Hotels, campsites and private owners want a wooden sun lounger for one person that stays outdoors from spring to autumn. It is a slatted lounger with a backrest that lies flat for sunbathing and can be raised for dozing and reading. One person has to set the backrest without tools, and move the lounger alone over lawn and paving and through an 800 mm garden gate. Owners don't want to paint or oil it each year, and rust must not stain the wood. Rain must run off. It is often used without a cushion, so nothing may stick up from the lying surface.

The maker is a garden furniture workshop that saws, planes, moulds, turns, steam-bends, laminates and routs wood, with drilling jigs, presses and a finishing room. Its suppliers offer castings, bent and welded metal, turned parts, rubber and plastic mouldings, woven fabric and standard hardware.

| Target | Value |
|---|---|
| Yearly volume | 1,500 |
| User | 110 kg, as in EN 581 |
| Load, lying flat | 1,100 N over any 350 mm of the length |
| Load on the raised backrest | 650 N, spread over its middle |
| Lying surface | at least 1,750 × 500 mm |
| Overall length and width | at most 2,300 × 800 mm |
| Height of the lying surface | 300 to 400 mm |
| Backrest | level when flat; at least two raised positions, the lowest at 30° or less, the steepest at 40 to 55° |
| Mass | at most 26 kg |
| Lifting force needed to move it | at most 130 N |
| Weather | outdoors all season, no coating to renew |

**Design reasoning**

**What the loads ask for**

Three cases govern the design.

- A sitter in the middle puts 550 N on each long side of the frame.
- A sitter on the flat backrest, at the head end, loads whatever holds it level.
- A sitter leaning on the raised backrest puts 650 N about 372 mm up from its hinge. At 26° that is 650 × 372 × cos 26° = 217 Nm about the hinge.

The last case decides the mechanism, the second the stops and wheels.

**Choosing the layout**

| Question | Option | Outcome |
|---|---|---|
| Holding the backrest | Ratchet hinges | Each takes 109 Nm through screws in a 25 mm rail: rejected |
| | Prop in notched racks | Works on a 207 mm lever, so 525 N an arm: chosen |
| Moving it | Carry it whole | 23.5 kg is 231 N, over the 130 N limit |
| | Four castors | Small castors sink into a lawn, and need brakes |
| | Two wheels at the head end | At most 115 N at the foot legs: chosen |
| Side rails | 50 × 25 mm | Sag about 29 mm under a sitter, and can't hide the backrest's stops |
| | 75 × 25 mm | Sag about 9 mm: chosen |
| Wood | Softwood | Needs a coating that must be renewed |
| | Bare teak | Durable without one: chosen |

The frame is 2,000 × 620 mm, with its top at 350 mm. The hinge is 752 mm from the head end. Sixteen fixed slats form the seat; nine slats and a wider top slat form the backrest.

The rail's height follows from what must hide behind it. Back slat, back rail and stop block stack to 16 + 32 + 25 = 73 mm, inside 75 mm.

With supports 1,925 mm apart, the rail's bending moment is 550 × 1.925 / 4 = 265 Nm. At a slat mortise its section modulus is about 20,600 mm³, which gives 13 MPa.

**A prop that finds its own notch**

Two arms hang from the back rails, 287 mm from the hinge, joined by a bar. As the backrest rises, the bar drags along two racks, climbs each tooth's sloping back and drops behind it. Gravity does this, so there is no spring to rust.

Three notches at a pitch of 54 mm give about 26°, 38° and 47.5°. The lowest is the worst for the prop, since the backrest's load has its longest lever there and the prop its shortest: 217 Nm / 0.207 m / 2 = 525 N an arm.

The prop slopes down toward the head, so the upper corner of a square bar would meet the tooth high up and pry it off across the grain. The bar's nose is therefore bevelled 14 mm over each rack and bears in the notch's round root. The tooth is at least 32 mm long at its base and 50 mm thick, so the push along the rack, 493 N, shears it at about 0.3 MPa. Its faces lean 5° over the bar to keep it down.

The racks stand inboard of the arms, so the folded prop's arms pass outside them and its bar lies over their low head ends. The price is bending in the bar, which is 30 × 19 mm. Each rack is let 12 mm into the head rail, which takes the push, and is screwed to a cross member.

**Flat, and too far forward**

When flat, the back rails lie on a block on each side rail, 502 mm from the hinge. A sitter centred 537 mm from the hinge puts 1,100 × 537 / 502 / 2 = 590 N on each. Unloaded, the slats clear the racks by 4 mm. A second pair of blocks stops the backrest at 70°, with the bar still on the racks.

**Wheels that stay out of the way**

Each wheel turns with its own M12 coach bolt, whose square neck keys it to the disc; the bolt runs in a 12.5 mm hole in the leg. The lock nut stops short of clamping and leaves 1 mm of end play. A sitter at the head end puts about 560 N on each wheel, 18.5 mm from the leg: 560 × 18.5 / 170 mm³ = 61 MPa in the brass bolt.

The head legs end 25 mm above the ground. Tipped about the axle, their corners swing at 65 mm radius inside the 80 mm tyre, so they clear the ground at any tilt.

**Pieces and how 1,500 a year are made**

At this volume planed strip, router programs and drilling jigs pay. Only the tyre needs a mould.

| Pieces | Material | Process | What it asks of the shape |
|---|---|---|---|
| Side and end rails | Teak | Saw, rout, drill | Round mortise corners; relieved corners for the racks |
| Seat slats | Teak | Saw, rout tenons, drill | One length; tenon flush with the underside |
| Back slats, battens | Teak | Saw, drill in a jig | Straight strip, holes from below |
| Top slat | Teak | Saw, rout, drill | 7 mm corners in the finger notch |
| Racks | Teak | Rout from board, half the thickness from each face | Grain lengthwise, 4.5 mm root radii, halves in line |
| Cross member, stop blocks | Teak | Saw, drill; rout the member's laps | Block ends alike, so one piece serves four places |
| Legs | Teak | Saw, rout, drill | Round-edged tenon and housing |
| Braces, stretchers | Teak | Saw; drill and counterbore braces | Brace grain along the slope |
| Back rails, prop arms, bar | Teak | Saw, rout, drill | Arms and bar equally thick |
| Pegs | Teak | Cut from rod | One diameter for each joint |
| Wheel discs | Teak | Rout in one set-up | Bore and rim run true |
| Tyres | EPDM | Compression-mould | Parting in the middle plane |

Bought parts are brass coach bolts, nuts, washers and threaded inserts, stainless shoulder screws, washers and wood screws, and hardwood dowels. Each shoulder screw tightens on its insert, so it never clamps the wood, and the backrest can be taken off.

**Order of assembly**

1. Fit hinge inserts and stop blocks to the side rails.
2. Glue the seat slats into one rail and screw on their batten, which holds the pitch; add the second rail.
3. Slide in the end rails, then fit racks and cross member.
4. Glue up each pair of legs with stretcher and braces; glue, peg and screw them to the rails.
5. Fit the wheels.
6. Build the backrest around its prop, lower it between the side rails and screw in the hinges from inside.

**Check against the brief**

| Target | Verdict |
|---|---|
| 1,500 a year | To be tested: the processes suit it, but the shop's capacity isn't confirmed |
| 110 kg user, 1,100 N flat | Side rails 13 MPa, back slats about 19 MPa; to be tested |
| 650 N on the backrest | 525 N an arm; to be tested |
| Lying surface | Met: 1,960 mm long, 564 mm at its narrowest; slats and rails end level, with the slats' screws below, so nothing sticks up |
| Overall size | Met: about 2,045 × 700 mm over tyres and bolt heads, which leaves about 100 mm in an 800 mm gate |
| Height | Met: 350 mm, some 2 mm more at the head once the tyres are stretched on |
| Backrest | Met: level, then about 26°, 38° and 47.5°, set by one person without tools |
| Mass | Met: 23.5 kg |
| Lifting force | Met: 231 N × 962 / 1,925 = 115 N at the foot legs, with the centre of mass taken at mid-length; it lies nearer the wheels. How the 28 mm tyres roll on soft lawn has to be tried |
| Weather | To be tested: no piece needs a coating, but ageing outdoors isn't proven. Rain drains between the slats, at least 24 mm apart, and all metal is brass or stainless steel, against rust stains |

I accept the last three of these weak spots. The first stays open until its test is passed, and the second and third must be changed:

- A broken tooth drops the sitter, so the racks are 50 mm thick. At 25 mm, a full 1,100 N high on the backrest in the lowest notch would take the tooth's root to an estimated 2.4 MPa across the grain, against 2.5. At 50 mm it is 2.4 × 25 / 50 = 1.2 MPa if the bar bears evenly, for about 0.5 kg more. As the bar bends and presses hardest on the racks' outer edges, this needs a test.
- A safe forward stop is missed. The back rail's tail has a lever under 40 mm. A 100 N push at the top, against the forward stop, puts at least 100 × 712 / 40 / 2 = 890 N on each tail, and a hard shove could split it. The split could reach the hinge hole, so a strap from each back rail to the frame must stop the backrest before the tails touch. Its place, clear of the racks, its length and its fastening have to be worked out; the model that follows doesn't have it, and it must be in it before release.
- The gap between backrest and seat narrows as the backrest rises. With the seat slats at a pitch of 74 mm it would shrink to about 9 mm and could pinch a finger, so the pitch is 72.5 mm: 16 pitches move the first slat 24 mm away, which leaves at least 31 mm between the slats and 29 mm at the back rails' tails, where a finger needs 25. The price is a gap of 51 mm when flat, which must be tried without a cushion. At the head rail the lowered backrest leaves only 15 mm beside the finger notch; that gap must be widened to 25 mm before release.
- There is no brake; friction under the foot legs holds the lounger.
- Lowering the backrest takes two hands, one to lift it and one to fold the prop.
- The legs are glued, so it ships assembled.

design.py (build123d, millimetres) builds the pieces and their assembly, and ends with product, the parts list, where each made piece names the folder of its shop programs. Its other words: bodies: what moves as one, the first standing still; joins: how the copies of a body hold; joints: a tree, each at 0 in the pose drawn; holds_by: the pair that keeps a setting, or hand, or load; stops: copies that meet at the end of a range; followers: pushed along until they touch; rolls: how it runs on the floor; order: each copy with the way it comes from, and how far; show: about six seconds of the product at work; along: threaded on before the wire is fixed; prop: only held or worked on; carries: the load of its use; yearly: how many are made in a year; spec: the ratings, loads, sizes and flows of such a product.

FILE: design.py
"""Teak sun lounger: slatted frame, backrest on a prop and racks, two wheels at the head end."""
from math import asin, atan2, copysign, cos, degrees, radians, sin, tan

from build123d import *


RIGHT, LEFT = -1, 1  # the sitter's sides, as the sign of y
SIDES = (RIGHT, LEFT)
EDGE = 2  # radius on the long edges of planed strip
FIT = 0.2  # room for waterproof polyurethane glue in a joint
LEAD_IN = 1.5  # chamfer on the ends of hidden tenons
RELIEF_D, RELIEF_INSET = 6, 2.1  # corner reliefs of the racks' housings

# Frame
LENGTH, WIDTH, HEIGHT = 2000, 620, 350
RAIL_H, RAIL_T = 75, 25
FINGER_H = 37  # through tenon at the corners
INSIDE = WIDTH - 2 * RAIL_T
RAIL_Y, RAIL_Z = (WIDTH - RAIL_T) / 2, HEIGHT - RAIL_H
CROSS_X, CROSS_W, CROSS_T, CROSS_LAP = 400, 48, 25, 9
CROSS_SCREW_XS = (-12, 12)

# Seat
SLAT_W, SLAT_T = 48, 16
SEAT_SLATS, SEAT_PITCH = 16, 72.5
SEAT_XS = [LENGTH - RAIL_T + SLAT_W / 2 - SEAT_PITCH * n for n in range(SEAT_SLATS, 0, -1)]
TENON_T, TENON_L, MORTISE_DEPTH = 8, 12, 13
MORTISE_L = SLAT_W + 0.6  # takes the scatter of the planed width
BATTEN_W, BATTEN_T = 25, 12

# Legs, measured from the frame's end and down from the rail
LEG_W, LEG_T, LEG_EDGE, FOOT_R = 75, 35, 3, 5
LEG_Y = (LEG_T - RAIL_T) / 2  # the leg is flush with the rail's outer face
HEAD_LEG_L = 250
STRETCHER_H, STRETCHER_T, STRETCHER_EDGE = 50, 25, 8
HEAD_STRETCHER_DROP, FOOT_STRETCHER_DROP = 75, 130
STRETCHER_HOUSING = 27  # the stretcher bottoms in it, and so sets the legs' spacing
STRETCHER_L = WIDTH - 2 * (LEG_T - STRETCHER_HOUSING)
LEG_TENON_X, LEG_TENON_W, LEG_TENON_T, LEG_TENON_L = 54, 36, 12, 40  # round-edged, clear of the corner joint
LEG_MORTISE_DEPTH, LEG_PEG_Z = LEG_TENON_L + 1, 16
BRACE_L, BRACE_H = 80, 75
BRACE_DOWEL_DROP = 36
BRACE_SCREW_XS, BRACE_SEAT, BRACE_BORE_D = (34, 55), 14, 14  # screws into the rail, sunk in the brace

# Wheels
WHEEL_D, WHEEL_T = 124, 30
TYRE_D, TYRE_W, TYRE_SHOULDER = 160, 28, 8
RIB_W, RIB_H = 10, 3  # the tyre's rib lies in a groove of the disc
TYRE_STRETCH = 5  # the tyre is drawn as moulded; stretched on the disc it grows to about 164
AXLE_DROP = RAIL_Z - TYRE_D / 2
AXLE_D, AXLE_PITCH, AXLE_L, AXLE_THREAD_L = 12, 1.75, 90, 30  # DIN 603 coach bolt
AXLE_HEAD_D, AXLE_RIM, AXLE_DOME = 30, 1.5, 5
NECK_L, NECK_R, NECK_SEAT = 8, 2, 8.5  # its square neck keys it to the disc, so it turns in the leg
END_PLAY, RUNNING_FIT = 1, 0.5  # the lock nut is left short of clamping
AXLE_WASHER_T = 2.5
WHEEL_GAP = AXLE_WASHER_T + END_PLAY / 2

# Backrest, measured from its pivot with the head toward -x
BACK_ANGLE = 47.5  # in the last notch; the other two give about 26 and 38
STOP_ANGLE = 70  # the rails' tails meet the stop blocks while the bar is still on the racks
BACK_L, BACK_RAIL_H = 712, 32
BACK_TAIL, TAIL_BEVEL = 38, 20  # bevelled to clear the first seat slat
PIVOT_X, PIVOT_Z = 752, HEIGHT - SLAT_T - BACK_RAIL_H / 2  # pivots on the inside of the side rails
SIDE_GAP = 3  # holds a washer and the side play
BACK_W = INSIDE - 2 * SIDE_GAP
BACK_RAIL_Y = (BACK_W - RAIL_T) / 2
TOP_SLAT_W, NOTCH_W, NOTCH_DEPTH, NOTCH_R = 76, 85, 18, 7
BACK_SLATS, BACK_PITCH = 9, 72
TOP_SLAT_X = TOP_SLAT_W / 2 - BACK_L
BACK_XS = [TOP_SLAT_W - BACK_L - SLAT_W / 2 + BACK_PITCH * n for n in range(1, BACK_SLATS + 1)]
TOP_SCREW_XS = (-18, 18)  # from the top slat's middle
BACK_BATTEN_END = 14  # under the top slat, short of the folded prop, and beyond its last screw

# Stop blocks on the side rails, as x and height above the rail's lower edge
BLOCK_L, BLOCK_T, BLOCK_SCREW_XS = 90, 25, (-15, 15)
BLOCK_BEVEL = 90 - STOP_ANGLE
FLAT_STOP = (250, PIVOT_Z - BACK_RAIL_H / 2 - BLOCK_T / 2 - RAIL_Z)  # the flat backrest's rails lie on this pair
TAIL_DROP = PIVOT_Z - RAIL_Z - BLOCK_T / 2
TAIL_STOP = (PIVOT_X - (BACK_RAIL_H / 2 - TAIL_DROP * cos(radians(STOP_ANGLE))) / sin(radians(STOP_ANGLE)) - BLOCK_L / 2, BLOCK_T / 2)

# Prop, measured from its pivot with the bar toward -x
PROP_AT, PROP_L = 287, 398
PROP_T, ARM_W, PROP_EDGE = 19, 25, 3
BAR_W = 30  # stiff enough to spare its corner joints, since the racks stand inboard of the arms
ARM_TAIL, ARM_TAIL_R = 13, 8
BRIDLE_T = 7  # each arm's tenon, glued and pegged in a slot of the bar
BAR_BEVEL, BEVEL_L, BEVEL_END_R = 9, 420, 10  # on the edge that rides up the teeth, stopped short of the arms
NOSE_BEVEL, NOSE_L, NOSE_END_R = 14, 58, 20  # over each rack, so that the bar bears at a tooth's root and can't pry it off
PROP_W = BACK_W - 2 * (RAIL_T + SIDE_GAP)
ARM_Y = (PROP_W - ARM_W) / 2
BAR_CORNER = Vector(PROP_EDGE - PROP_L, 0, PROP_EDGE - PROP_T / 2)

# Racks, measured from the frame's head end and up from the cross member
RACK_Y, RACK_T, RACK_Z = 180, 50, RAIL_Z + CROSS_LAP
RACK_CLEAR = 4  # between the teeth and the flat backrest's slats
RACK_H = HEIGHT - SLAT_T - RACK_CLEAR - RACK_Z
RACK_BED, RACK_BED_END, RACK_ROOT = 25, 84, 21
TEETH, TOOTH_PITCH, TOOTH_HOOK, TOOTH_LAND = 3, 54, 5, 3
ROOT_L, ROOT_R, RAMP_R = 22, 4.5, 150
RACK_HOUSING = 12  # in the head rail


def prop_slope(back_angle, height):
    """The prop's slope when its bar stands that high above the racks' undersides."""
    drop = PIVOT_Z + PROP_AT * sin(radians(back_angle)) - RACK_Z - height - PROP_EDGE
    return degrees(asin(drop / BAR_CORNER.length) + atan2(BAR_CORNER.Z, -BAR_CORNER.X))


# The bar's nose lies in the round root of the last notch, under its hooked face
NOSE_PLAY, NOSE_TOUCH = ROOT_R - PROP_EDGE, 63  # its eased edge touches the root so many degrees below level
PROP_X = PIVOT_X - PROP_AT * cos(radians(BACK_ANGLE))
PROP_Z = PIVOT_Z + PROP_AT * sin(radians(BACK_ANGLE))
PROP_ANGLE = prop_slope(BACK_ANGLE, RACK_ROOT + NOSE_PLAY * (1 - sin(radians(NOSE_TOUCH))))
BAR_NOSE = Vector(PROP_X, 0, PROP_Z - RACK_Z) + BAR_CORNER.rotate(Axis.Y, -PROP_ANGLE)
LAST_ROOT_X = round(BAR_NOSE.X + NOSE_PLAY * cos(radians(NOSE_TOUCH)) - ROOT_R * tan(radians(45 + TOOTH_HOOK / 2)), 2)

# Fasteners
SCREW_D, SCREW_HEAD_D, SCREW_HOLE_D, PILOT_D = 4, 8, 4.5, 2.8
SHORT_SCREW, LONG_SCREW = 25, 45
SLAT_PILOT = 12
RAIL_PILOT, RACK_PILOT, BLOCK_PILOT = LONG_SCREW - BRACE_SEAT, LONG_SCREW - CROSS_T, LONG_SCREW - BLOCK_T
DOWEL_D, DOWEL_L, DOWEL_HOLE_DEPTH = 10, 40, 21
LEG_PEG_D, LEG_PEG_L, PROP_PEG_D, PEG_FIT = 8, 22, 6, 0.1
PIVOT_D, PIVOT_L, PIVOT_HEAD_D, PIVOT_HEAD_H, PIVOT_KEY = 10, 30, 16, 7, 5  # ISO 7379 shoulder screw, tightened on its insert from inside
PIVOT_THREAD, PIVOT_PITCH, PIVOT_THREAD_L, WASHER_T = 8, 1.25, 13, 2
INSERT_D, INSERT_PITCH, INSERT_L, INSERT_PILOT_D, INSERT_HOLE_DEPTH = 14, 4, 18, 12, 19.5  # DIN 7965 screw-in insert

# Places of the fasteners and mortises
SEAT_BATTEN_SPAN = (SEAT_XS[0] - SLAT_W / 2, SEAT_XS[-1] + SLAT_W / 2)
BACK_BATTEN_SPAN = (TOP_SLAT_W - BACK_L - BACK_BATTEN_END, BACK_XS[-1] + BACK_BATTEN_END)
BACK_RAIL_XS = [*(TOP_SLAT_X + x for x in TOP_SCREW_XS), *BACK_XS]
TOP_SLAT_SCREWS = [(x, s * BACK_RAIL_Y) for s in SIDES for x in TOP_SCREW_XS]
CROSS_RAIL_SCREWS = [(x, s * RAIL_Y) for s in SIDES for x in CROSS_SCREW_XS]
CROSS_RACK_SCREWS = [(0, s * RACK_Y) for s in SIDES]
LEG_MORTISE_XS = (LEG_TENON_X, LENGTH - LEG_TENON_X)
BLOCK_PILOTS = [(x + along, z) for x, z in (FLAT_STOP, TAIL_STOP) for along in BLOCK_SCREW_XS]
RAIL_PILOT_XS = sorted([*(at for x in BRACE_SCREW_XS for at in (LEG_W + x, LENGTH - LEG_W - x)), *(CROSS_X + x for x in CROSS_SCREW_XS)])
MORTISE_Z = RAIL_H - SLAT_T + TENON_T / 2

ON_BASE = (Align.CENTER, Align.CENTER, Align.MIN)
HANGING = (Align.CENTER, Align.CENTER, Align.MAX)


def underside(z=0):
    """A face that looks down."""
    return Plane((0, 0, z), x_dir=(1, 0, 0), z_dir=(0, 0, -1))


def inner_face(side, y=RAIL_T / 2):
    """A face that looks at the lounger's middle, y from the piece's origin."""
    return Plane.XZ.offset(side * y)


def bevel_end(x, angle):
    """A saw cut across a strip along x that leaves its lower edge the longer one."""
    return Plane((x, 0, 0), z_dir=(copysign(cos(radians(angle)), x), 0, sin(radians(angle))))


def slat_mortise():
    """Follows the slat's eased lower edges; the reliefs of the upper corners lie behind its shoulder."""
    with BuildSketch() as outline:
        RectangleRounded(MORTISE_L, TENON_T + FIT, EDGE)
        with Locations(*[(s * (MORTISE_L / 2 - EDGE), (TENON_T + FIT - EDGE) / 2) for s in SIDES]):
            SlotCenterToCenter(EDGE, 2 * EDGE, rotation=90)
    return outline.sketch


def rack_housing():
    with BuildSketch() as outline:
        Rectangle(RACK_T + FIT, RACK_BED + FIT)
        with GridLocations(RACK_T + FIT - 2 * RELIEF_INSET, RACK_BED + FIT - 2 * RELIEF_INSET, 2, 2):
            Circle(RELIEF_D / 2)
    return outline.sketch


def make_side_rail(side):
    with BuildPart() as rail:
        with BuildSketch(Plane.YZ):
            RectangleRounded(RAIL_T, RAIL_H, EDGE, align=(Align.CENTER, Align.MIN))
        extrude(amount=LENGTH)
        with Locations((RAIL_T / 2, 0, RAIL_H / 2), (LENGTH - RAIL_T / 2, 0, RAIL_H / 2)):
            Box(RAIL_T, RAIL_T, FINGER_H + FIT, mode=Mode.SUBTRACT)
        with BuildSketch(inner_face(side)):
            with Locations(*[(x, MORTISE_Z) for x in SEAT_XS]):
                add(slat_mortise())
        extrude(amount=-side * MORTISE_DEPTH, mode=Mode.SUBTRACT)
        with BuildSketch(), Locations(*[(x, 0) for x in LEG_MORTISE_XS]):
            RectangleRounded(LEG_TENON_W + FIT, LEG_TENON_T + FIT, LEG_TENON_T / 2)
        extrude(amount=LEG_MORTISE_DEPTH, mode=Mode.SUBTRACT)
        with Locations(inner_face(side)):
            with Locations((PIVOT_X, PIVOT_Z - RAIL_Z)):
                Hole(INSERT_PILOT_D / 2, INSERT_HOLE_DEPTH)
            with Locations(*[(x, LEG_PEG_Z) for x in LEG_MORTISE_XS]):
                Hole((LEG_PEG_D + PEG_FIT) / 2, LEG_PEG_L)
            with Locations(*BLOCK_PILOTS):
                Hole(PILOT_D / 2, BLOCK_PILOT)
        with Locations(*[(x, 0) for x in RAIL_PILOT_XS]):
            Hole(PILOT_D / 2, RAIL_PILOT)
    return rail.part


def make_foot_rail():
    with BuildPart() as rail:
        with BuildSketch(Plane.XZ):
            RectangleRounded(RAIL_T, RAIL_H, EDGE, align=(Align.CENTER, Align.MIN))
        extrude(amount=INSIDE / 2, both=True)
        with Locations((0, 0, RAIL_H / 2)):
            Box(RAIL_T, WIDTH, FINGER_H)
    return rail.part


def make_head_rail():
    with BuildPart() as rail:
        add(make_foot_rail())
        with BuildSketch(Plane.YZ.offset(RAIL_T / 2)):
            with Locations(*[(s * RACK_Y, CROSS_LAP + RACK_BED / 2) for s in SIDES]):
                add(rack_housing())
        extrude(amount=-RACK_HOUSING, mode=Mode.SUBTRACT)
    return rail.part


def make_seat_slat():
    with BuildPart() as slat:
        Box(SLAT_W, INSIDE + 2 * TENON_L, TENON_T, align=ON_BASE)
        chamfer(slat.faces().filter_by(Axis.Y).edges(), LEAD_IN)
        Box(SLAT_W, INSIDE, SLAT_T, align=ON_BASE)
        with BuildSketch(Plane.XZ):
            RectangleRounded(SLAT_W, SLAT_T, EDGE, align=(Align.CENTER, Align.MIN))
        extrude(amount=WIDTH / 2, both=True, mode=Mode.INTERSECT)
        Hole(PILOT_D / 2, SLAT_PILOT)
    return slat.part


def batten(span, screw_xs):
    with BuildPart() as strip:
        with BuildSketch(Plane.YZ.offset(span[0])):
            RectangleRounded(BATTEN_W, BATTEN_T, EDGE, align=(Align.CENTER, Align.MIN))
        extrude(amount=span[1] - span[0])
        with Locations(underside()), Locations(*[(x, 0) for x in screw_xs]):
            CounterSinkHole(SCREW_HOLE_D / 2, SCREW_HEAD_D / 2, counter_sink_angle=90)
    return strip.part


def make_seat_batten():
    return batten(SEAT_BATTEN_SPAN, SEAT_XS)


def make_back_batten():
    return batten(BACK_BATTEN_SPAN, BACK_XS)


def make_cross_member():
    with BuildPart() as member:
        with BuildSketch(Plane.XZ):
            RectangleRounded(CROSS_W, CROSS_T, EDGE, align=(Align.CENTER, Align.MIN))
        extrude(amount=WIDTH / 2, both=True)
        with Locations(*[(0, s * RAIL_Y, CROSS_T) for s in SIDES]):
            Box(CROSS_W, RAIL_T + FIT, CROSS_LAP, align=HANGING, mode=Mode.SUBTRACT)
        with Locations(underside()), Locations(*CROSS_RAIL_SCREWS, *CROSS_RACK_SCREWS):
            CounterSinkHole(SCREW_HOLE_D / 2, SCREW_HEAD_D / 2, counter_sink_angle=90)
    return member.part


def make_rack():
    start, end = RAIL_T - RACK_HOUSING, CROSS_X + CROSS_W / 2
    roots = [LAST_ROOT_X - TOOTH_PITCH * n for n in reversed(range(TEETH))]
    hook = (RACK_H - RACK_ROOT) * tan(radians(TOOTH_HOOK))
    with BuildPart() as rack:
        with BuildSketch(Plane.XZ):
            with BuildLine():
                Polyline((end, RACK_H), (end, 0), (start, 0), (start, RACK_BED), foot := (RACK_BED_END, RACK_BED))
                for x in roots:
                    RadiusArc(foot, crest := (x + hook - TOOTH_LAND, RACK_H), RAMP_R)
                    Polyline(crest, (x + hook, RACK_H), (x, RACK_ROOT), foot := (x + ROOT_L, RACK_ROOT))
                RadiusArc(foot, crest := (crest[0] + TOOTH_PITCH, RACK_H), RAMP_R)
                Line(crest, (end, RACK_H))
            outline = make_face()
            fillet([v for v in outline.vertices() if v.X > start + 1 and 1 < v.Y < RACK_H - 1], ROOT_R)
        extrude(amount=RACK_T / 2, both=True)
        with Locations((CROSS_X, 0)):
            Hole(PILOT_D / 2, RACK_PILOT)
    return rack.part


def make_stop_block():
    with BuildPart() as block:
        with BuildSketch(Plane.YZ):
            RectangleRounded(BLOCK_T, BLOCK_T, EDGE)
        extrude(amount=BLOCK_L, both=True)
        for s in SIDES:
            split(bisect_by=bevel_end(s * BLOCK_L / 2, BLOCK_BEVEL), keep=Keep.BOTTOM)
        with Locations(inner_face(LEFT, BLOCK_T / 2)), Locations(*[(x, 0) for x in BLOCK_SCREW_XS]):
            CounterSinkHole(SCREW_HOLE_D / 2, SCREW_HEAD_D / 2, counter_sink_angle=90)
    return block.part


def leg(side, length, stretcher_drop):
    """Hangs from the rail's middle plane, with its brace toward +x."""
    with BuildPart() as post:
        with BuildSketch(), Locations((LEG_W / 2, -side * LEG_Y)):
            RectangleRounded(LEG_W, LEG_T, LEG_EDGE)
        extrude(amount=-length)
        with BuildSketch(Plane.XZ), Locations((LEG_W / 2, 0)):  # rounded foot
            RectangleRounded(LEG_W, 2 * length, FOOT_R)
        extrude(amount=LEG_T, both=True, mode=Mode.INTERSECT)
        with BuildSketch(inner_face(side, LEG_T / 2 + LEG_Y)), Locations((LEG_W / 2, -stretcher_drop)):
            RectangleRounded(STRETCHER_T + FIT, STRETCHER_H + FIT, STRETCHER_EDGE + FIT / 2)
        extrude(amount=-side * STRETCHER_HOUSING, mode=Mode.SUBTRACT)
        with BuildSketch(), Locations((LEG_TENON_X, 0)):
            SlotOverall(LEG_TENON_W, LEG_TENON_T)
        extrude(amount=LEG_TENON_L)
        chamfer(post.edges().group_by(Axis.Z)[-1], LEAD_IN)
        with Locations(Plane.XZ), Locations((LEG_TENON_X, LEG_PEG_Z)):
            Hole((LEG_PEG_D + PEG_FIT) / 2)
        with Locations(Plane.YZ.offset(LEG_W)), Locations((0, -BRACE_DOWEL_DROP)):
            Hole(DOWEL_D / 2, DOWEL_HOLE_DEPTH)
    return post.part


def make_head_leg(side):
    with BuildPart() as post:
        add(leg(side, HEAD_LEG_L, HEAD_STRETCHER_DROP))
        with Locations(Plane.XZ), Locations((LEG_W / 2, -AXLE_DROP)):
            Hole((AXLE_D + RUNNING_FIT) / 2)
    return post.part


def make_foot_leg(side):
    return leg(-side, RAIL_Z, FOOT_STRETCHER_DROP)  # stands turned half round


def make_stretcher():
    with BuildPart() as stretcher:
        with BuildSketch(Plane.XZ):
            RectangleRounded(STRETCHER_T, STRETCHER_H, STRETCHER_EDGE)
        extrude(amount=STRETCHER_L / 2, both=True)
    return stretcher.part


def make_brace():
    with BuildPart() as brace:
        with BuildSketch(Plane.XZ):
            Polygon((0, 0), (0, -BRACE_H), (BRACE_L, 0), align=None)
        extrude(amount=RAIL_T / 2, both=True)
        with BuildSketch(underside(-BRACE_SEAT)), Locations(*[(x, 0) for x in BRACE_SCREW_XS]):
            Circle(BRACE_BORE_D / 2)
        extrude(amount=BRACE_H, mode=Mode.SUBTRACT)
        with Locations(underside(-BRACE_SEAT)), Locations(*[(x, 0) for x in BRACE_SCREW_XS]):
            CounterSinkHole(SCREW_HOLE_D / 2, SCREW_HEAD_D / 2, counter_sink_angle=90)
        with Locations(Plane.YZ), Locations((0, -BRACE_DOWEL_DROP)):
            Hole(DOWEL_D / 2, DOWEL_HOLE_DEPTH)
    return brace.part


def make_back_rail(side):
    with BuildPart() as rail:
        with BuildSketch(Plane.YZ.offset(-BACK_L)):
            RectangleRounded(RAIL_T, BACK_RAIL_H, EDGE)
        extrude(amount=BACK_L + 2 * BACK_TAIL)
        split(bisect_by=bevel_end(BACK_TAIL, TAIL_BEVEL), keep=Keep.BOTTOM)
        with Locations(Plane.XZ):
            Hole((PIVOT_D + RUNNING_FIT) / 2)
        with Locations(inner_face(side)), Locations((-PROP_AT, 0)):
            Hole(INSERT_PILOT_D / 2, INSERT_HOLE_DEPTH)
        with Locations(underside(-BACK_RAIL_H / 2)), Locations(*[(x, 0) for x in BACK_RAIL_XS]):
            CounterSinkHole(SCREW_HOLE_D / 2, SCREW_HEAD_D / 2, counter_sink_angle=90)
    return rail.part


def make_back_slat():
    with BuildPart() as slat:
        with BuildSketch(Plane.XZ):
            RectangleRounded(SLAT_W, SLAT_T, EDGE, align=(Align.CENTER, Align.MIN))
        extrude(amount=BACK_W / 2, both=True)
        with GridLocations(0, BACK_RAIL_Y, 1, 3):
            Hole(PILOT_D / 2, SLAT_PILOT)
    return slat.part


def make_top_slat():
    with BuildPart() as slat:
        with BuildSketch(Plane.XZ):
            RectangleRounded(TOP_SLAT_W, SLAT_T, EDGE, align=(Align.CENTER, Align.MIN))
        extrude(amount=BACK_W / 2, both=True)
        with BuildSketch(), Locations((-TOP_SLAT_W / 2, 0)):
            RectangleRounded(2 * NOTCH_DEPTH, NOTCH_W, NOTCH_R)
        extrude(amount=SLAT_T, mode=Mode.SUBTRACT)
        with Locations(*TOP_SLAT_SCREWS):
            Hole(PILOT_D / 2, SLAT_PILOT)
    return slat.part

def make_prop_arm():
    with BuildPart() as arm:
        with BuildSketch(Plane.XZ) as outline:
            with Locations((BAR_W - PROP_L, 0)):
                Rectangle(PROP_L - BAR_W + ARM_TAIL, PROP_T, align=(Align.MIN, Align.CENTER))
                Rectangle(BAR_W, BRIDLE_T, align=(Align.MAX, Align.CENTER))
            fillet(outline.vertices().group_by(Axis.X)[-1], ARM_TAIL_R)
        extrude(amount=ARM_W / 2, both=True)
        with BuildSketch(Plane.YZ):
            RectangleRounded(ARM_W, PROP_T, PROP_EDGE)
        extrude(amount=PROP_L, both=True, mode=Mode.INTERSECT)
        with Locations(Plane.XZ):
            Hole((PIVOT_D + RUNNING_FIT) / 2)
        with Locations((BAR_W / 2 - PROP_L, 0)):
            Hole((PROP_PEG_D + PEG_FIT) / 2)
    return arm.part

def make_prop_bar():
    with BuildPart() as bar:
        with BuildSketch(Plane.XZ):
            RectangleRounded(BAR_W, PROP_T, PROP_EDGE)
        extrude(amount=PROP_W / 2, both=True)
        with Locations(*[(0, s * ARM_Y) for s in SIDES]):
            Box(BAR_W, ARM_W, BRIDLE_T + FIT, mode=Mode.SUBTRACT)
            Hole((PROP_PEG_D + PEG_FIT) / 2)
        with BuildSketch(Plane.XY.offset(-PROP_T / 2)), Locations((BAR_W / 2 - BAR_BEVEL + BEVEL_END_R, 0)):
            SlotCenterToCenter(BEVEL_L, 2 * BEVEL_END_R, rotation=90)
        extrude(amount=BAR_BEVEL, taper=45, mode=Mode.SUBTRACT)
        with BuildSketch(underside(PROP_T / 2)), Locations(*[(NOSE_BEVEL - BAR_W / 2 - NOSE_END_R, s * RACK_Y) for s in SIDES]):
            SlotCenterToCenter(NOSE_L, 2 * NOSE_END_R, rotation=90)
        extrude(amount=NOSE_BEVEL, taper=45, mode=Mode.SUBTRACT)
    return bar.part


def peg(d, length):
    with BuildPart() as rod:
        Cylinder(d / 2, length)
    return rod.part


def make_leg_peg():
    return peg(LEG_PEG_D, LEG_PEG_L)


def make_prop_peg():
    return peg(PROP_PEG_D, PROP_T)


def make_wheel_disc():
    with BuildPart() as disc:
        Cylinder(WHEEL_D / 2, WHEEL_T)
        with BuildSketch(Plane.XZ), Locations((WHEEL_D / 2, 0)):
            Rectangle(2 * RIB_H, RIB_W)
        revolve(axis=Axis.Z, mode=Mode.SUBTRACT)
        Hole(AXLE_D / 2)
        with BuildSketch(Plane.XY.offset(WHEEL_T / 2)):
            RectangleRounded(AXLE_D + FIT, AXLE_D + FIT, NECK_R)
        extrude(amount=-NECK_SEAT, mode=Mode.SUBTRACT)
    return disc.part


def make_tyre():
    bore = (WHEEL_D - TYRE_STRETCH) / 2
    with BuildPart() as tyre:
        with BuildSketch(Plane.XZ) as section:
            with Locations((bore, 0)):
                Rectangle(TYRE_D / 2 - bore, TYRE_W, align=(Align.MIN, Align.CENTER))
                Rectangle(2 * RIB_H, RIB_W)
            fillet(section.vertices().group_by(Axis.X)[-1], TYRE_SHOULDER)
        revolve(axis=Axis.Z)
    return tyre.part


# Standard parts


def turned(*profile):
    with BuildPart() as part:
        with BuildSketch(Plane.XZ):
            Polygon(*profile, align=None)
        revolve(axis=Axis.Z)
    return part.part


def make_ring(bore, outside, height):
    return turned((bore / 2, 0), (outside / 2, 0), (outside / 2, height), (bore / 2, height))


def make_wood_screw(length):
    r = SCREW_D / 2
    return turned((0, 0), (0, -length), (0.15, -length), (r, 4.8 - length), (r, -r), (SCREW_HEAD_D / 2, 0))


def make_pin(d, length):
    r, end = d / 2, d / 10
    return turned((0, length), (0, 0), (r - end, 0), (r, end), (r, length - end), (r - end, length))


def make_coach_bolt():
    with BuildPart() as bolt:
        with BuildSketch(Plane.XZ):
            with BuildLine():
                crown, rim, r = (0, AXLE_RIM + AXLE_DOME), (AXLE_HEAD_D / 2, AXLE_RIM), AXLE_D / 2
                Polyline(crown, (0, -AXLE_L), (r - 1, -AXLE_L), (r, 1 - AXLE_L), (r, 0), (AXLE_HEAD_D / 2, 0), rim)
                TangentArc(crown, rim, tangent=(1, 0))
            make_face()
        revolve(axis=Axis.Z)
        with BuildSketch():
            RectangleRounded(AXLE_D + FIT, AXLE_D + FIT, NECK_R)
        extrude(amount=-NECK_L)
    return bolt.part


def make_lock_nut():
    with BuildPart() as nut:
        with BuildSketch():
            RegularPolygon(9, 6, major_radius=False)
        extrude(amount=14.4)
        add(turned((6, 0), (9, 0), (10.5, 1.1), (10.5, 9.7), (9, 10.8), (8.45, 10.8), (7.2, 14.4), (6, 14.4)), mode=Mode.INTERSECT)
    return nut.part


def make_shoulder_screw():
    """Its shoulder seats at z = 0, with the head above and the thread below."""
    top = PIVOT_L + PIVOT_HEAD_H
    with BuildPart() as screw:
        add(turned((0, top), (0, -PIVOT_THREAD_L), (PIVOT_THREAD / 2, -PIVOT_THREAD_L), (PIVOT_THREAD / 2, 0), (PIVOT_D / 2, 0),
                   (PIVOT_D / 2, PIVOT_L), (PIVOT_HEAD_D / 2, PIVOT_L), (PIVOT_HEAD_D / 2, top)))
        with BuildSketch(Plane.XY.offset(top)):
            RegularPolygon(PIVOT_KEY / 2, 6, major_radius=False)
        extrude(amount=-PIVOT_KEY, mode=Mode.SUBTRACT)
    return screw.part


if __name__ == "__main__":
    seat_slat, back_slat, rack, brace, stretcher = make_seat_slat(), make_back_slat(), make_rack(), make_brace(), make_stretcher()
    block, arm, leg_peg, prop_peg = make_stop_block(), make_prop_arm(), make_leg_peg(), make_prop_peg()
    disc, tyre, axle, nut = make_wheel_disc(), make_tyre(), make_coach_bolt(), make_lock_nut()
    short_screw, long_screw = make_wood_screw(SHORT_SCREW), make_wood_screw(LONG_SCREW)
    dowel, pivot_screw, insert = make_pin(DOWEL_D, DOWEL_L), make_shoulder_screw(), make_ring(PIVOT_THREAD, INSERT_D, INSERT_L)
    pivot_washer, axle_washer = make_ring(10.5, 20, WASHER_T), make_ring(13, 24, AXLE_WASHER_T)

    from_below = Rot(180, 0, 0)
    seat = Pos(0, 0, HEIGHT - SLAT_T)
    cross = Pos(CROSS_X, 0, RACK_Z - CROSS_T)
    back = Pos(PIVOT_X, 0, PIVOT_Z) * Rot(0, BACK_ANGLE, 0)
    back_face = back * Pos(0, 0, BACK_RAIL_H / 2)
    prop = Pos(PROP_X, 0, PROP_Z) * Rot(0, -PROP_ANGLE, 0)
    corners = [Pos(x, s * RAIL_Y, RAIL_Z) * Rot(0, 0, turn) for x, turn in ((0, 0), (LENGTH, 180)) for s in SIDES]
    pivots = [at * Pos(0, s * y, 0) * Rot(s * 90, 0, 0) for at, y in ((back, INSIDE / 2), (prop, BACK_W / 2 - RAIL_T)) for s in SIDES]
    blocks = [Pos(x, s * (INSIDE - BLOCK_T) / 2, RAIL_Z + z) * Rot(0, 0, 90 - s * 90) for x, z in (FLAT_STOP, TAIL_STOP) for s in SIDES]
    hubs = [Pos(LEG_W / 2, s * WIDTH / 2, TYRE_D / 2) * Rot(-s * 90, 0, 0) for s in SIDES]
    wheels = [hub * Pos(0, 0, WHEEL_GAP + WHEEL_T / 2) for hub in hubs]

    assembly = Compound(children=[
        Pos(0, RIGHT * RAIL_Y, RAIL_Z) * make_side_rail(RIGHT),  # Right side rail-1
        Pos(0, LEFT * RAIL_Y, RAIL_Z) * make_side_rail(LEFT),  # Left side rail-1
        Pos(RAIL_T / 2, 0, RAIL_Z) * make_head_rail(),  # Head rail-1
        Pos(LENGTH - RAIL_T / 2, 0, RAIL_Z) * make_foot_rail(),  # Foot rail-1
        *[seat * Pos(x, 0, 0) * seat_slat for x in SEAT_XS],  # Seat slat
        seat * Pos(0, 0, -BATTEN_T) * make_seat_batten(),  # Seat batten-1
        cross * make_cross_member(),  # Cross member-1
        *[Pos(0, s * RACK_Y, RACK_Z) * rack for s in SIDES],  # Rack
        *[at * block for at in blocks],  # Stop block
        corners[0] * make_head_leg(RIGHT),  # Right head leg-1
        corners[1] * make_head_leg(LEFT),  # Left head leg-1
        corners[2] * make_foot_leg(RIGHT),  # Right foot leg-1
        corners[3] * make_foot_leg(LEFT),  # Left foot leg-1
        *[Pos(x, s * (INSIDE + LEG_PEG_L) / 2, RAIL_Z + LEG_PEG_Z) * Rot(90, 0, 0) * leg_peg for x in LEG_MORTISE_XS for s in SIDES],  # Leg peg
        *[corner * Pos(LEG_W, 0, 0) * brace for corner in corners],  # Brace
        Pos(LEG_W / 2, 0, RAIL_Z - HEAD_STRETCHER_DROP) * stretcher,  # Stretcher-1
        Pos(LENGTH - LEG_W / 2, 0, RAIL_Z - FOOT_STRETCHER_DROP) * stretcher,  # Stretcher-2
        back * Pos(0, RIGHT * BACK_RAIL_Y, 0) * make_back_rail(RIGHT),  # Right back rail-1
        back * Pos(0, LEFT * BACK_RAIL_Y, 0) * make_back_rail(LEFT),  # Left back rail-1
        back_face * Pos(TOP_SLAT_X, 0, 0) * make_top_slat(),  # Top slat-1
        *[back_face * Pos(x, 0, 0) * back_slat for x in BACK_XS],  # Back slat
        back_face * Pos(0, 0, -BATTEN_T) * make_back_batten(),  # Back batten-1
        *[prop * Pos(0, s * ARM_Y, 0) * arm for s in SIDES],  # Prop arm
        prop * Pos(BAR_W / 2 - PROP_L, 0, 0) * make_prop_bar(),  # Prop bar-1
        *[prop * Pos(BAR_W / 2 - PROP_L, s * ARM_Y, 0) * prop_peg for s in SIDES],  # Prop peg
        *[wheel * disc for wheel in wheels],  # Wheel disc
        *[wheel * tyre for wheel in wheels],  # Tyre
        *[wheel * Pos(0, 0, WHEEL_T / 2) * axle for wheel in wheels],  # Axle
        *[hub * Pos(0, 0, z) * axle_washer for z in (END_PLAY / 2, -LEG_T - WHEEL_GAP) for hub in hubs],  # Axle washer
        *[hub * Pos(0, 0, -LEG_T - WHEEL_GAP) * from_below * nut for hub in hubs],  # Axle nut
        *[corner * Pos(LEG_W - DOWEL_L / 2, 0, -BRACE_DOWEL_DROP) * Rot(0, 90, 0) * dowel for corner in corners],  # Dowel
        *[pivot * Pos(0, 0, -INSERT_L) * insert for pivot in pivots],  # Pivot insert
        *[pivot * pivot_screw for pivot in pivots],  # Pivot screw, thread lock
        *[pivot * pivot_washer for pivot in pivots],  # Pivot washer
        *[seat * Pos(x, 0, -BATTEN_T) * from_below * short_screw for x in SEAT_XS],  # Batten screw
        *[back_face * Pos(x, 0, -BATTEN_T) * from_below * short_screw for x in BACK_XS],  # Batten screw
        *[cross * Pos(x, y, 0) * from_below * long_screw for x, y in CROSS_RAIL_SCREWS + CROSS_RACK_SCREWS],  # Rail screw
        *[corner * Pos(LEG_W + x, 0, -BRACE_SEAT) * from_below * long_screw for corner in corners for x in BRACE_SCREW_XS],  # Rail screw
        *[back * Pos(x, s * BACK_RAIL_Y, -BACK_RAIL_H / 2) * from_below * long_screw for s in SIDES for x in BACK_RAIL_XS],  # Rail screw
        *[at * Pos(x, -BLOCK_T / 2, 0) * Rot(90, 0, 0) * long_screw for at in blocks for x in BLOCK_SCREW_XS],  # Rail screw
    ])


def copies(name, first, last):
    return [f"{name}-{n}" for n in range(first, last + 1)]


def put(names, way, travel):
    return {"put": names, "from": list(way), "travel": travel}


UP, DOWN, TO_HEAD, TO_FOOT, TO_LEFT = (0, 0, 1), (0, 0, -1), (-1, 0, 0), (1, 0, 0), (0, LEFT, 0)
BEHIND = (-sin(radians(BACK_ANGLE)), 0, -cos(radians(BACK_ANGLE)))
AHEAD = [-c for c in BEHIND]
PROP_FACE = (-sin(radians(PROP_ANGLE)), 0, cos(radians(PROP_ANGLE)))
PROP_NOSE = (-cos(radians(PROP_ANGLE)), 0, -sin(radians(PROP_ANGLE)))
TRAILED = round(BACK_ANGLE + PROP_ANGLE - STOP_ANGLE - prop_slope(STOP_ANGLE, RACK_H), 2)  # its bar lies on the racks, the backrest at its stop
FOLDED = round(BACK_ANGLE + PROP_ANGLE + degrees(asin((BACK_RAIL_H - PROP_T) / 2 / PROP_L)), 2)  # the prop lies against the top slat
SEAT = copies("Seat slat", 1, SEAT_SLATS)
BACK = ["Top slat-1", *copies("Back slat", 1, BACK_SLATS)]
SIDE_RAILS, BACK_RAILS = ["Right side rail-1", "Left side rail-1"], ["Right back rail-1", "Left back rail-1"]
ARMS, PROP_PEGS = copies("Prop arm", 1, 2), copies("Prop peg", 1, 2)
LEGS = ["Right head leg-1", "Left head leg-1", "Right foot leg-1", "Left foot leg-1"]
BACK_BATTEN_SCREWS = copies("Batten screw", SEAT_SLATS + 1, SEAT_SLATS + BACK_SLATS)
BACK_RAIL_SCREWS = copies("Rail screw", 15, 14 + 2 * len(BACK_RAIL_XS))
BLOCK_SCREWS = copies("Rail screw", 15 + len(BACK_RAIL_SCREWS), 22 + len(BACK_RAIL_SCREWS))
TEAK = ["Right side rail", "Left side rail", "Head rail", "Foot rail", "Seat slat", "Seat batten", "Cross member", "Rack", "Stop block",
        "Right head leg", "Left head leg", "Right foot leg", "Left foot leg", "Leg peg", "Brace", "Stretcher", "Right back rail",
        "Left back rail", "Top slat", "Back slat", "Back batten", "Prop arm", "Prop bar", "Prop peg", "Wheel disc"]


def fitted_rail(n, side):
    """A side rail with its insert and its two stop blocks."""
    inside, screws = (0, -side, 0), BLOCK_SCREWS[2 * n - 2:2 * n] + BLOCK_SCREWS[2 * n + 2:2 * n + 4]
    return {"group": f"side {n}", "steps": [{"put": [SIDE_RAILS[n - 1]]}, put([f"Pivot insert-{n}"], inside, 25),
                                            put([f"Stop block-{n}", f"Stop block-{n + 2}"], inside, 10), put(screws, inside, 50)]}


def leg_frame(name, n, inward):
    """Glues up legs n and n + 1 as a frame, glues its tenons into the rails and pegs them."""
    return [{"group": name, "steps": [
        {"put": [LEGS[n - 1]]},
        put([f"Stretcher-{(n + 1) // 2}"], TO_LEFT, 30),
        put([LEGS[n]], TO_LEFT, 30),
        put(copies("Dowel", n, n + 1), (inward, 0, 0), 25),
        put(copies("Brace", n, n + 1), (inward, 0, 0), 25)]},
        put([f"@{name}"], DOWN, 45),
        *[{"put": [f"Leg peg-{k}"], "path": [[0, -s * 40, 0], [inward * 50, 0, 0], [0, 0, -HEIGHT]]} for k, s in enumerate(SIDES, n)]]


def pivots(n, gap):
    """Slips washers n and n + 1 into the side gaps, and screws the pivots in from inside."""
    return [put(copies("Pivot washer", n, n + 1), gap, 45),
            *[put([f"Pivot screw, thread lock-{k}"], (0, -s, 0), 50) for k, s in enumerate(SIDES, n)]]


def wheel(n, side):
    outside, inside = (0, side, 0), (0, -side, 0)
    return [{"group": f"wheel {n}", "steps": [{"put": [f"Wheel disc-{n}"]}, put([f"Tyre-{n}"], outside, 35),
                                              put([f"Axle-{n}"], outside, 95), put([f"Axle washer-{n}"], inside, 65)]},
            put([f"@wheel {n}"], outside, 65), put([f"Axle washer-{n + 2}"], inside, 25), put([f"Axle nut-{n}"], inside, 25)]


product = {
    "name": "Teak garden sun lounger",
    "yearly": 1500,
    "pieces": {
        **{name: {"folder": name.lower().replace(" ", "_"), "material": "teak", "finish": "teak"} for name in TEAK},
        "Tyre": {"folder": "tyre", "material": "rubber EPDM", "finish": "black rubber"},
        "Axle": {"bought": "DIN 603 coach bolt M12 x 90", "material": "brass", "finish": "brass", "grams": 112,
                 "threads": [{"male": True, "d": AXLE_D, "pitch": AXLE_PITCH, "from": [0, 0, AXLE_THREAD_L - AXLE_L], "to": [0, 0, -AXLE_L]}]},
        "Axle washer": {"bought": "ISO7089 M12", "material": "brass", "finish": "brass"},
        "Axle nut": {"bought": "ISO7040 M12", "material": "brass", "finish": "brass"},
        "Dowel": {"bought": "fluted hardwood dowel 10 x 40", "material": "teak", "finish": "teak", "grams": 2},
        "Pivot insert": {"bought": "DIN 7965 screw-in insert M8 x 18", "material": "brass", "finish": "brass", "grams": 12,
                         "threads": [{"male": True, "d": INSERT_D, "pitch": -INSERT_PITCH, "from": [0, 0, INSERT_L], "to": [0, 0, 0]},
                                     {"male": False, "d": PIVOT_THREAD, "pitch": PIVOT_PITCH, "from": [0, 0, INSERT_L], "to": [0, 0, 0]}]},
        "Pivot screw, thread lock": {"bought": "ISO 7379 shoulder screw 10 x 30, M8", "material": "stainless steel 304", "finish": "stainless steel", "grams": 33,
                                     "threads": [{"male": True, "d": PIVOT_THREAD, "pitch": PIVOT_PITCH, "from": [0, 0, 0], "to": [0, 0, -PIVOT_THREAD_L]}]},
        "Pivot washer": {"bought": "ISO7089 M10", "material": "stainless steel 304", "finish": "stainless steel"},
        "Batten screw": {"bought": "WOOD 4x25", "material": "stainless steel 304", "finish": "stainless steel"},
        "Rail screw": {"bought": "WOOD 4x45", "material": "stainless steel 304", "finish": "stainless steel"},
    },
    "bodies": {
        "frame": SIDE_RAILS,
        "backrest": [*BACK_RAILS, *BACK, "Back batten-1", *BACK_BATTEN_SCREWS, *BACK_RAIL_SCREWS,
                     *copies("Pivot insert", 3, 4), *copies("Pivot screw, thread lock", 3, 4), *copies("Pivot washer", 3, 4)],
        "prop": [*ARMS, "Prop bar-1", *PROP_PEGS],
        **{name: [f"Wheel disc-{n}", f"Tyre-{n}", f"Axle-{n}", f"Axle nut-{n}", f"Axle washer-{n}", f"Axle washer-{n + 2}"]
           for n, name in enumerate(("right wheel", "left wheel"), 1)},
    },
    "joins": [
        *[[piece, rail, "glue"] for rail in SIDE_RAILS for piece in ["Head rail-1", "Foot rail-1", *SEAT]],
        *[[slat, rail, "glue"] for rail in BACK_RAILS for slat in BACK],
        *[[f"Rack-{n}", "Head rail-1", "glue"] for n in (1, 2)],
        *[[piece, "Prop bar-1", "glue"] for piece in ARMS + PROP_PEGS],
        *[[pin, arm, "glue"] for pin, arm in zip(PROP_PEGS, ARMS)],
        *[[f"Tyre-{n}", f"Wheel disc-{n}", "press"] for n in (1, 2)],  # stretched on by 4%, its rib in the groove
        *[[piece, post, "glue"] for n, post in enumerate(LEGS, 1)
          for piece in [f"Stretcher-{(n + 1) // 2}", f"Brace-{n}", f"Dowel-{n}", f"Leg peg-{n}"]],
        *[[piece, rail, "glue"] for n, rail in enumerate(2 * SIDE_RAILS, 1)
          for piece in [LEGS[n - 1], f"Brace-{n}", f"Leg peg-{n}", f"Stop block-{n}"]],
        *[[f"Dowel-{n}", f"Brace-{n}", "glue"] for n in range(1, 5)],
    ],
    "joints": [
        {"name": "recline", "type": "hinge", "on": "frame", "moves": "backrest", "at": [PIVOT_X, 0, PIVOT_Z], "axis": [0, 1, 0],
         "range": [-BACK_ANGLE, STOP_ANGLE - BACK_ANGLE], "holds_by": ["Prop bar-1", "Rack-1"]},  # the bar catches in both racks
        {"name": "prop", "type": "hinge", "on": "backrest", "moves": "prop", "at": [PROP_X, 0, PROP_Z], "axis": [0, 1, 0],
         "range": [TRAILED, FOLDED]},
        *[{"name": name, "type": "hinge", "on": "frame", "moves": name, "at": [LEG_W / 2, s * (WIDTH - LEG_T) / 2, TYRE_D / 2], "axis": [0, 1, 0]}
          for name, s in (("right wheel", RIGHT), ("left wheel", LEFT))],
    ],
    "stops": [{"joint": "recline", "at": -BACK_ANGLE, "between": ["Right back rail-1", "Stop block-1"]},
              {"joint": "recline", "at": STOP_ANGLE - BACK_ANGLE, "between": ["Right back rail-1", "Stop block-3"]}],
    # The prop trails by its weight only while the backrest is raised; to lower that, a hand lifts it 3 degrees and folds the prop
    "followers": [{"joint": "prop", "between": ["Prop bar-1", "Rack-1"], "toward": -1}],
    "rolls": {"along": [1, 0, 0], "wheels": [["right wheel", "Tyre-1"], ["left wheel", "Tyre-2"]]},  # the foot end is lifted to roll it
    "order": [
        fitted_rail(1, RIGHT),
        {"put": ["@side 1"]},
        put(SEAT, TO_LEFT, 30),
        put(["Seat batten-1"], DOWN, 80),
        put(copies("Batten screw", 1, SEAT_SLATS), DOWN, 30),  # the batten holds the slats at their pitch for the second rail
        fitted_rail(2, LEFT),
        put(["@side 2"], TO_LEFT, 30),
        put(["Foot rail-1"], TO_FOOT, 30),
        put(["Head rail-1"], TO_HEAD, 30),
        put(["Rack-1", "Rack-2"], TO_FOOT, 20),
        put(["Cross member-1"], DOWN, 20),
        *leg_frame("head legs", 1, 1), *leg_frame("foot legs", 3, -1),
        put(copies("Rail screw", 1, 14), DOWN, 85),
        *wheel(1, RIGHT), *wheel(2, LEFT),
        {"group": "backrest", "steps": [
            {"put": BACK_RAILS},
            *[put([f"Pivot insert-{n}"], (0, -s, 0), 25) for n, s in enumerate(SIDES, 3)],
            {"group": "prop", "steps": [{"put": ARMS}, put(["Prop bar-1"], PROP_NOSE, 35), put(PROP_PEGS, PROP_FACE, 25)]},
            put(["@prop"], BEHIND, 40),
            *pivots(3, BEHIND),
            put(BACK, AHEAD, 20),
            put(BACK_RAIL_SCREWS, BEHIND, 50),
            put(["Back batten-1"], BEHIND, 40),
            put(BACK_BATTEN_SCREWS, BEHIND, 30)]},
        {"put": ["@backrest"], "path": [[3, 0, 30], [0, 0, 100]]},  # down between the side rails, with the bar into its notches
        *pivots(1, UP),
    ],
    "show": [
        {"move": {"recline": 7, "prop": FOLDED}, "seconds": 1.2},  # lift the backrest a little and fold the prop
        {"move": {"recline": -BACK_ANGLE, "prop": FOLDED}, "seconds": 1.4},  # lay the backrest flat
        {"move": {"recline": 4}, "seconds": 2},  # raise it: the bar drops from tooth to tooth
        {"move": {"recline": 0, "prop": 0}, "seconds": 0.6},  # let the bar seat
        {"move": {"roll": 300, "prop": 0}, "seconds": 1},
    ],
    "carries": [{"on": SEAT[:5], "newtons": 1100}, {"on": BACK[2:7], "newtons": 650}],  # a sitter of 110 kg, and such a sitter's trunk
    "spec": {"grams": 23500, "use": "outdoor"},
}
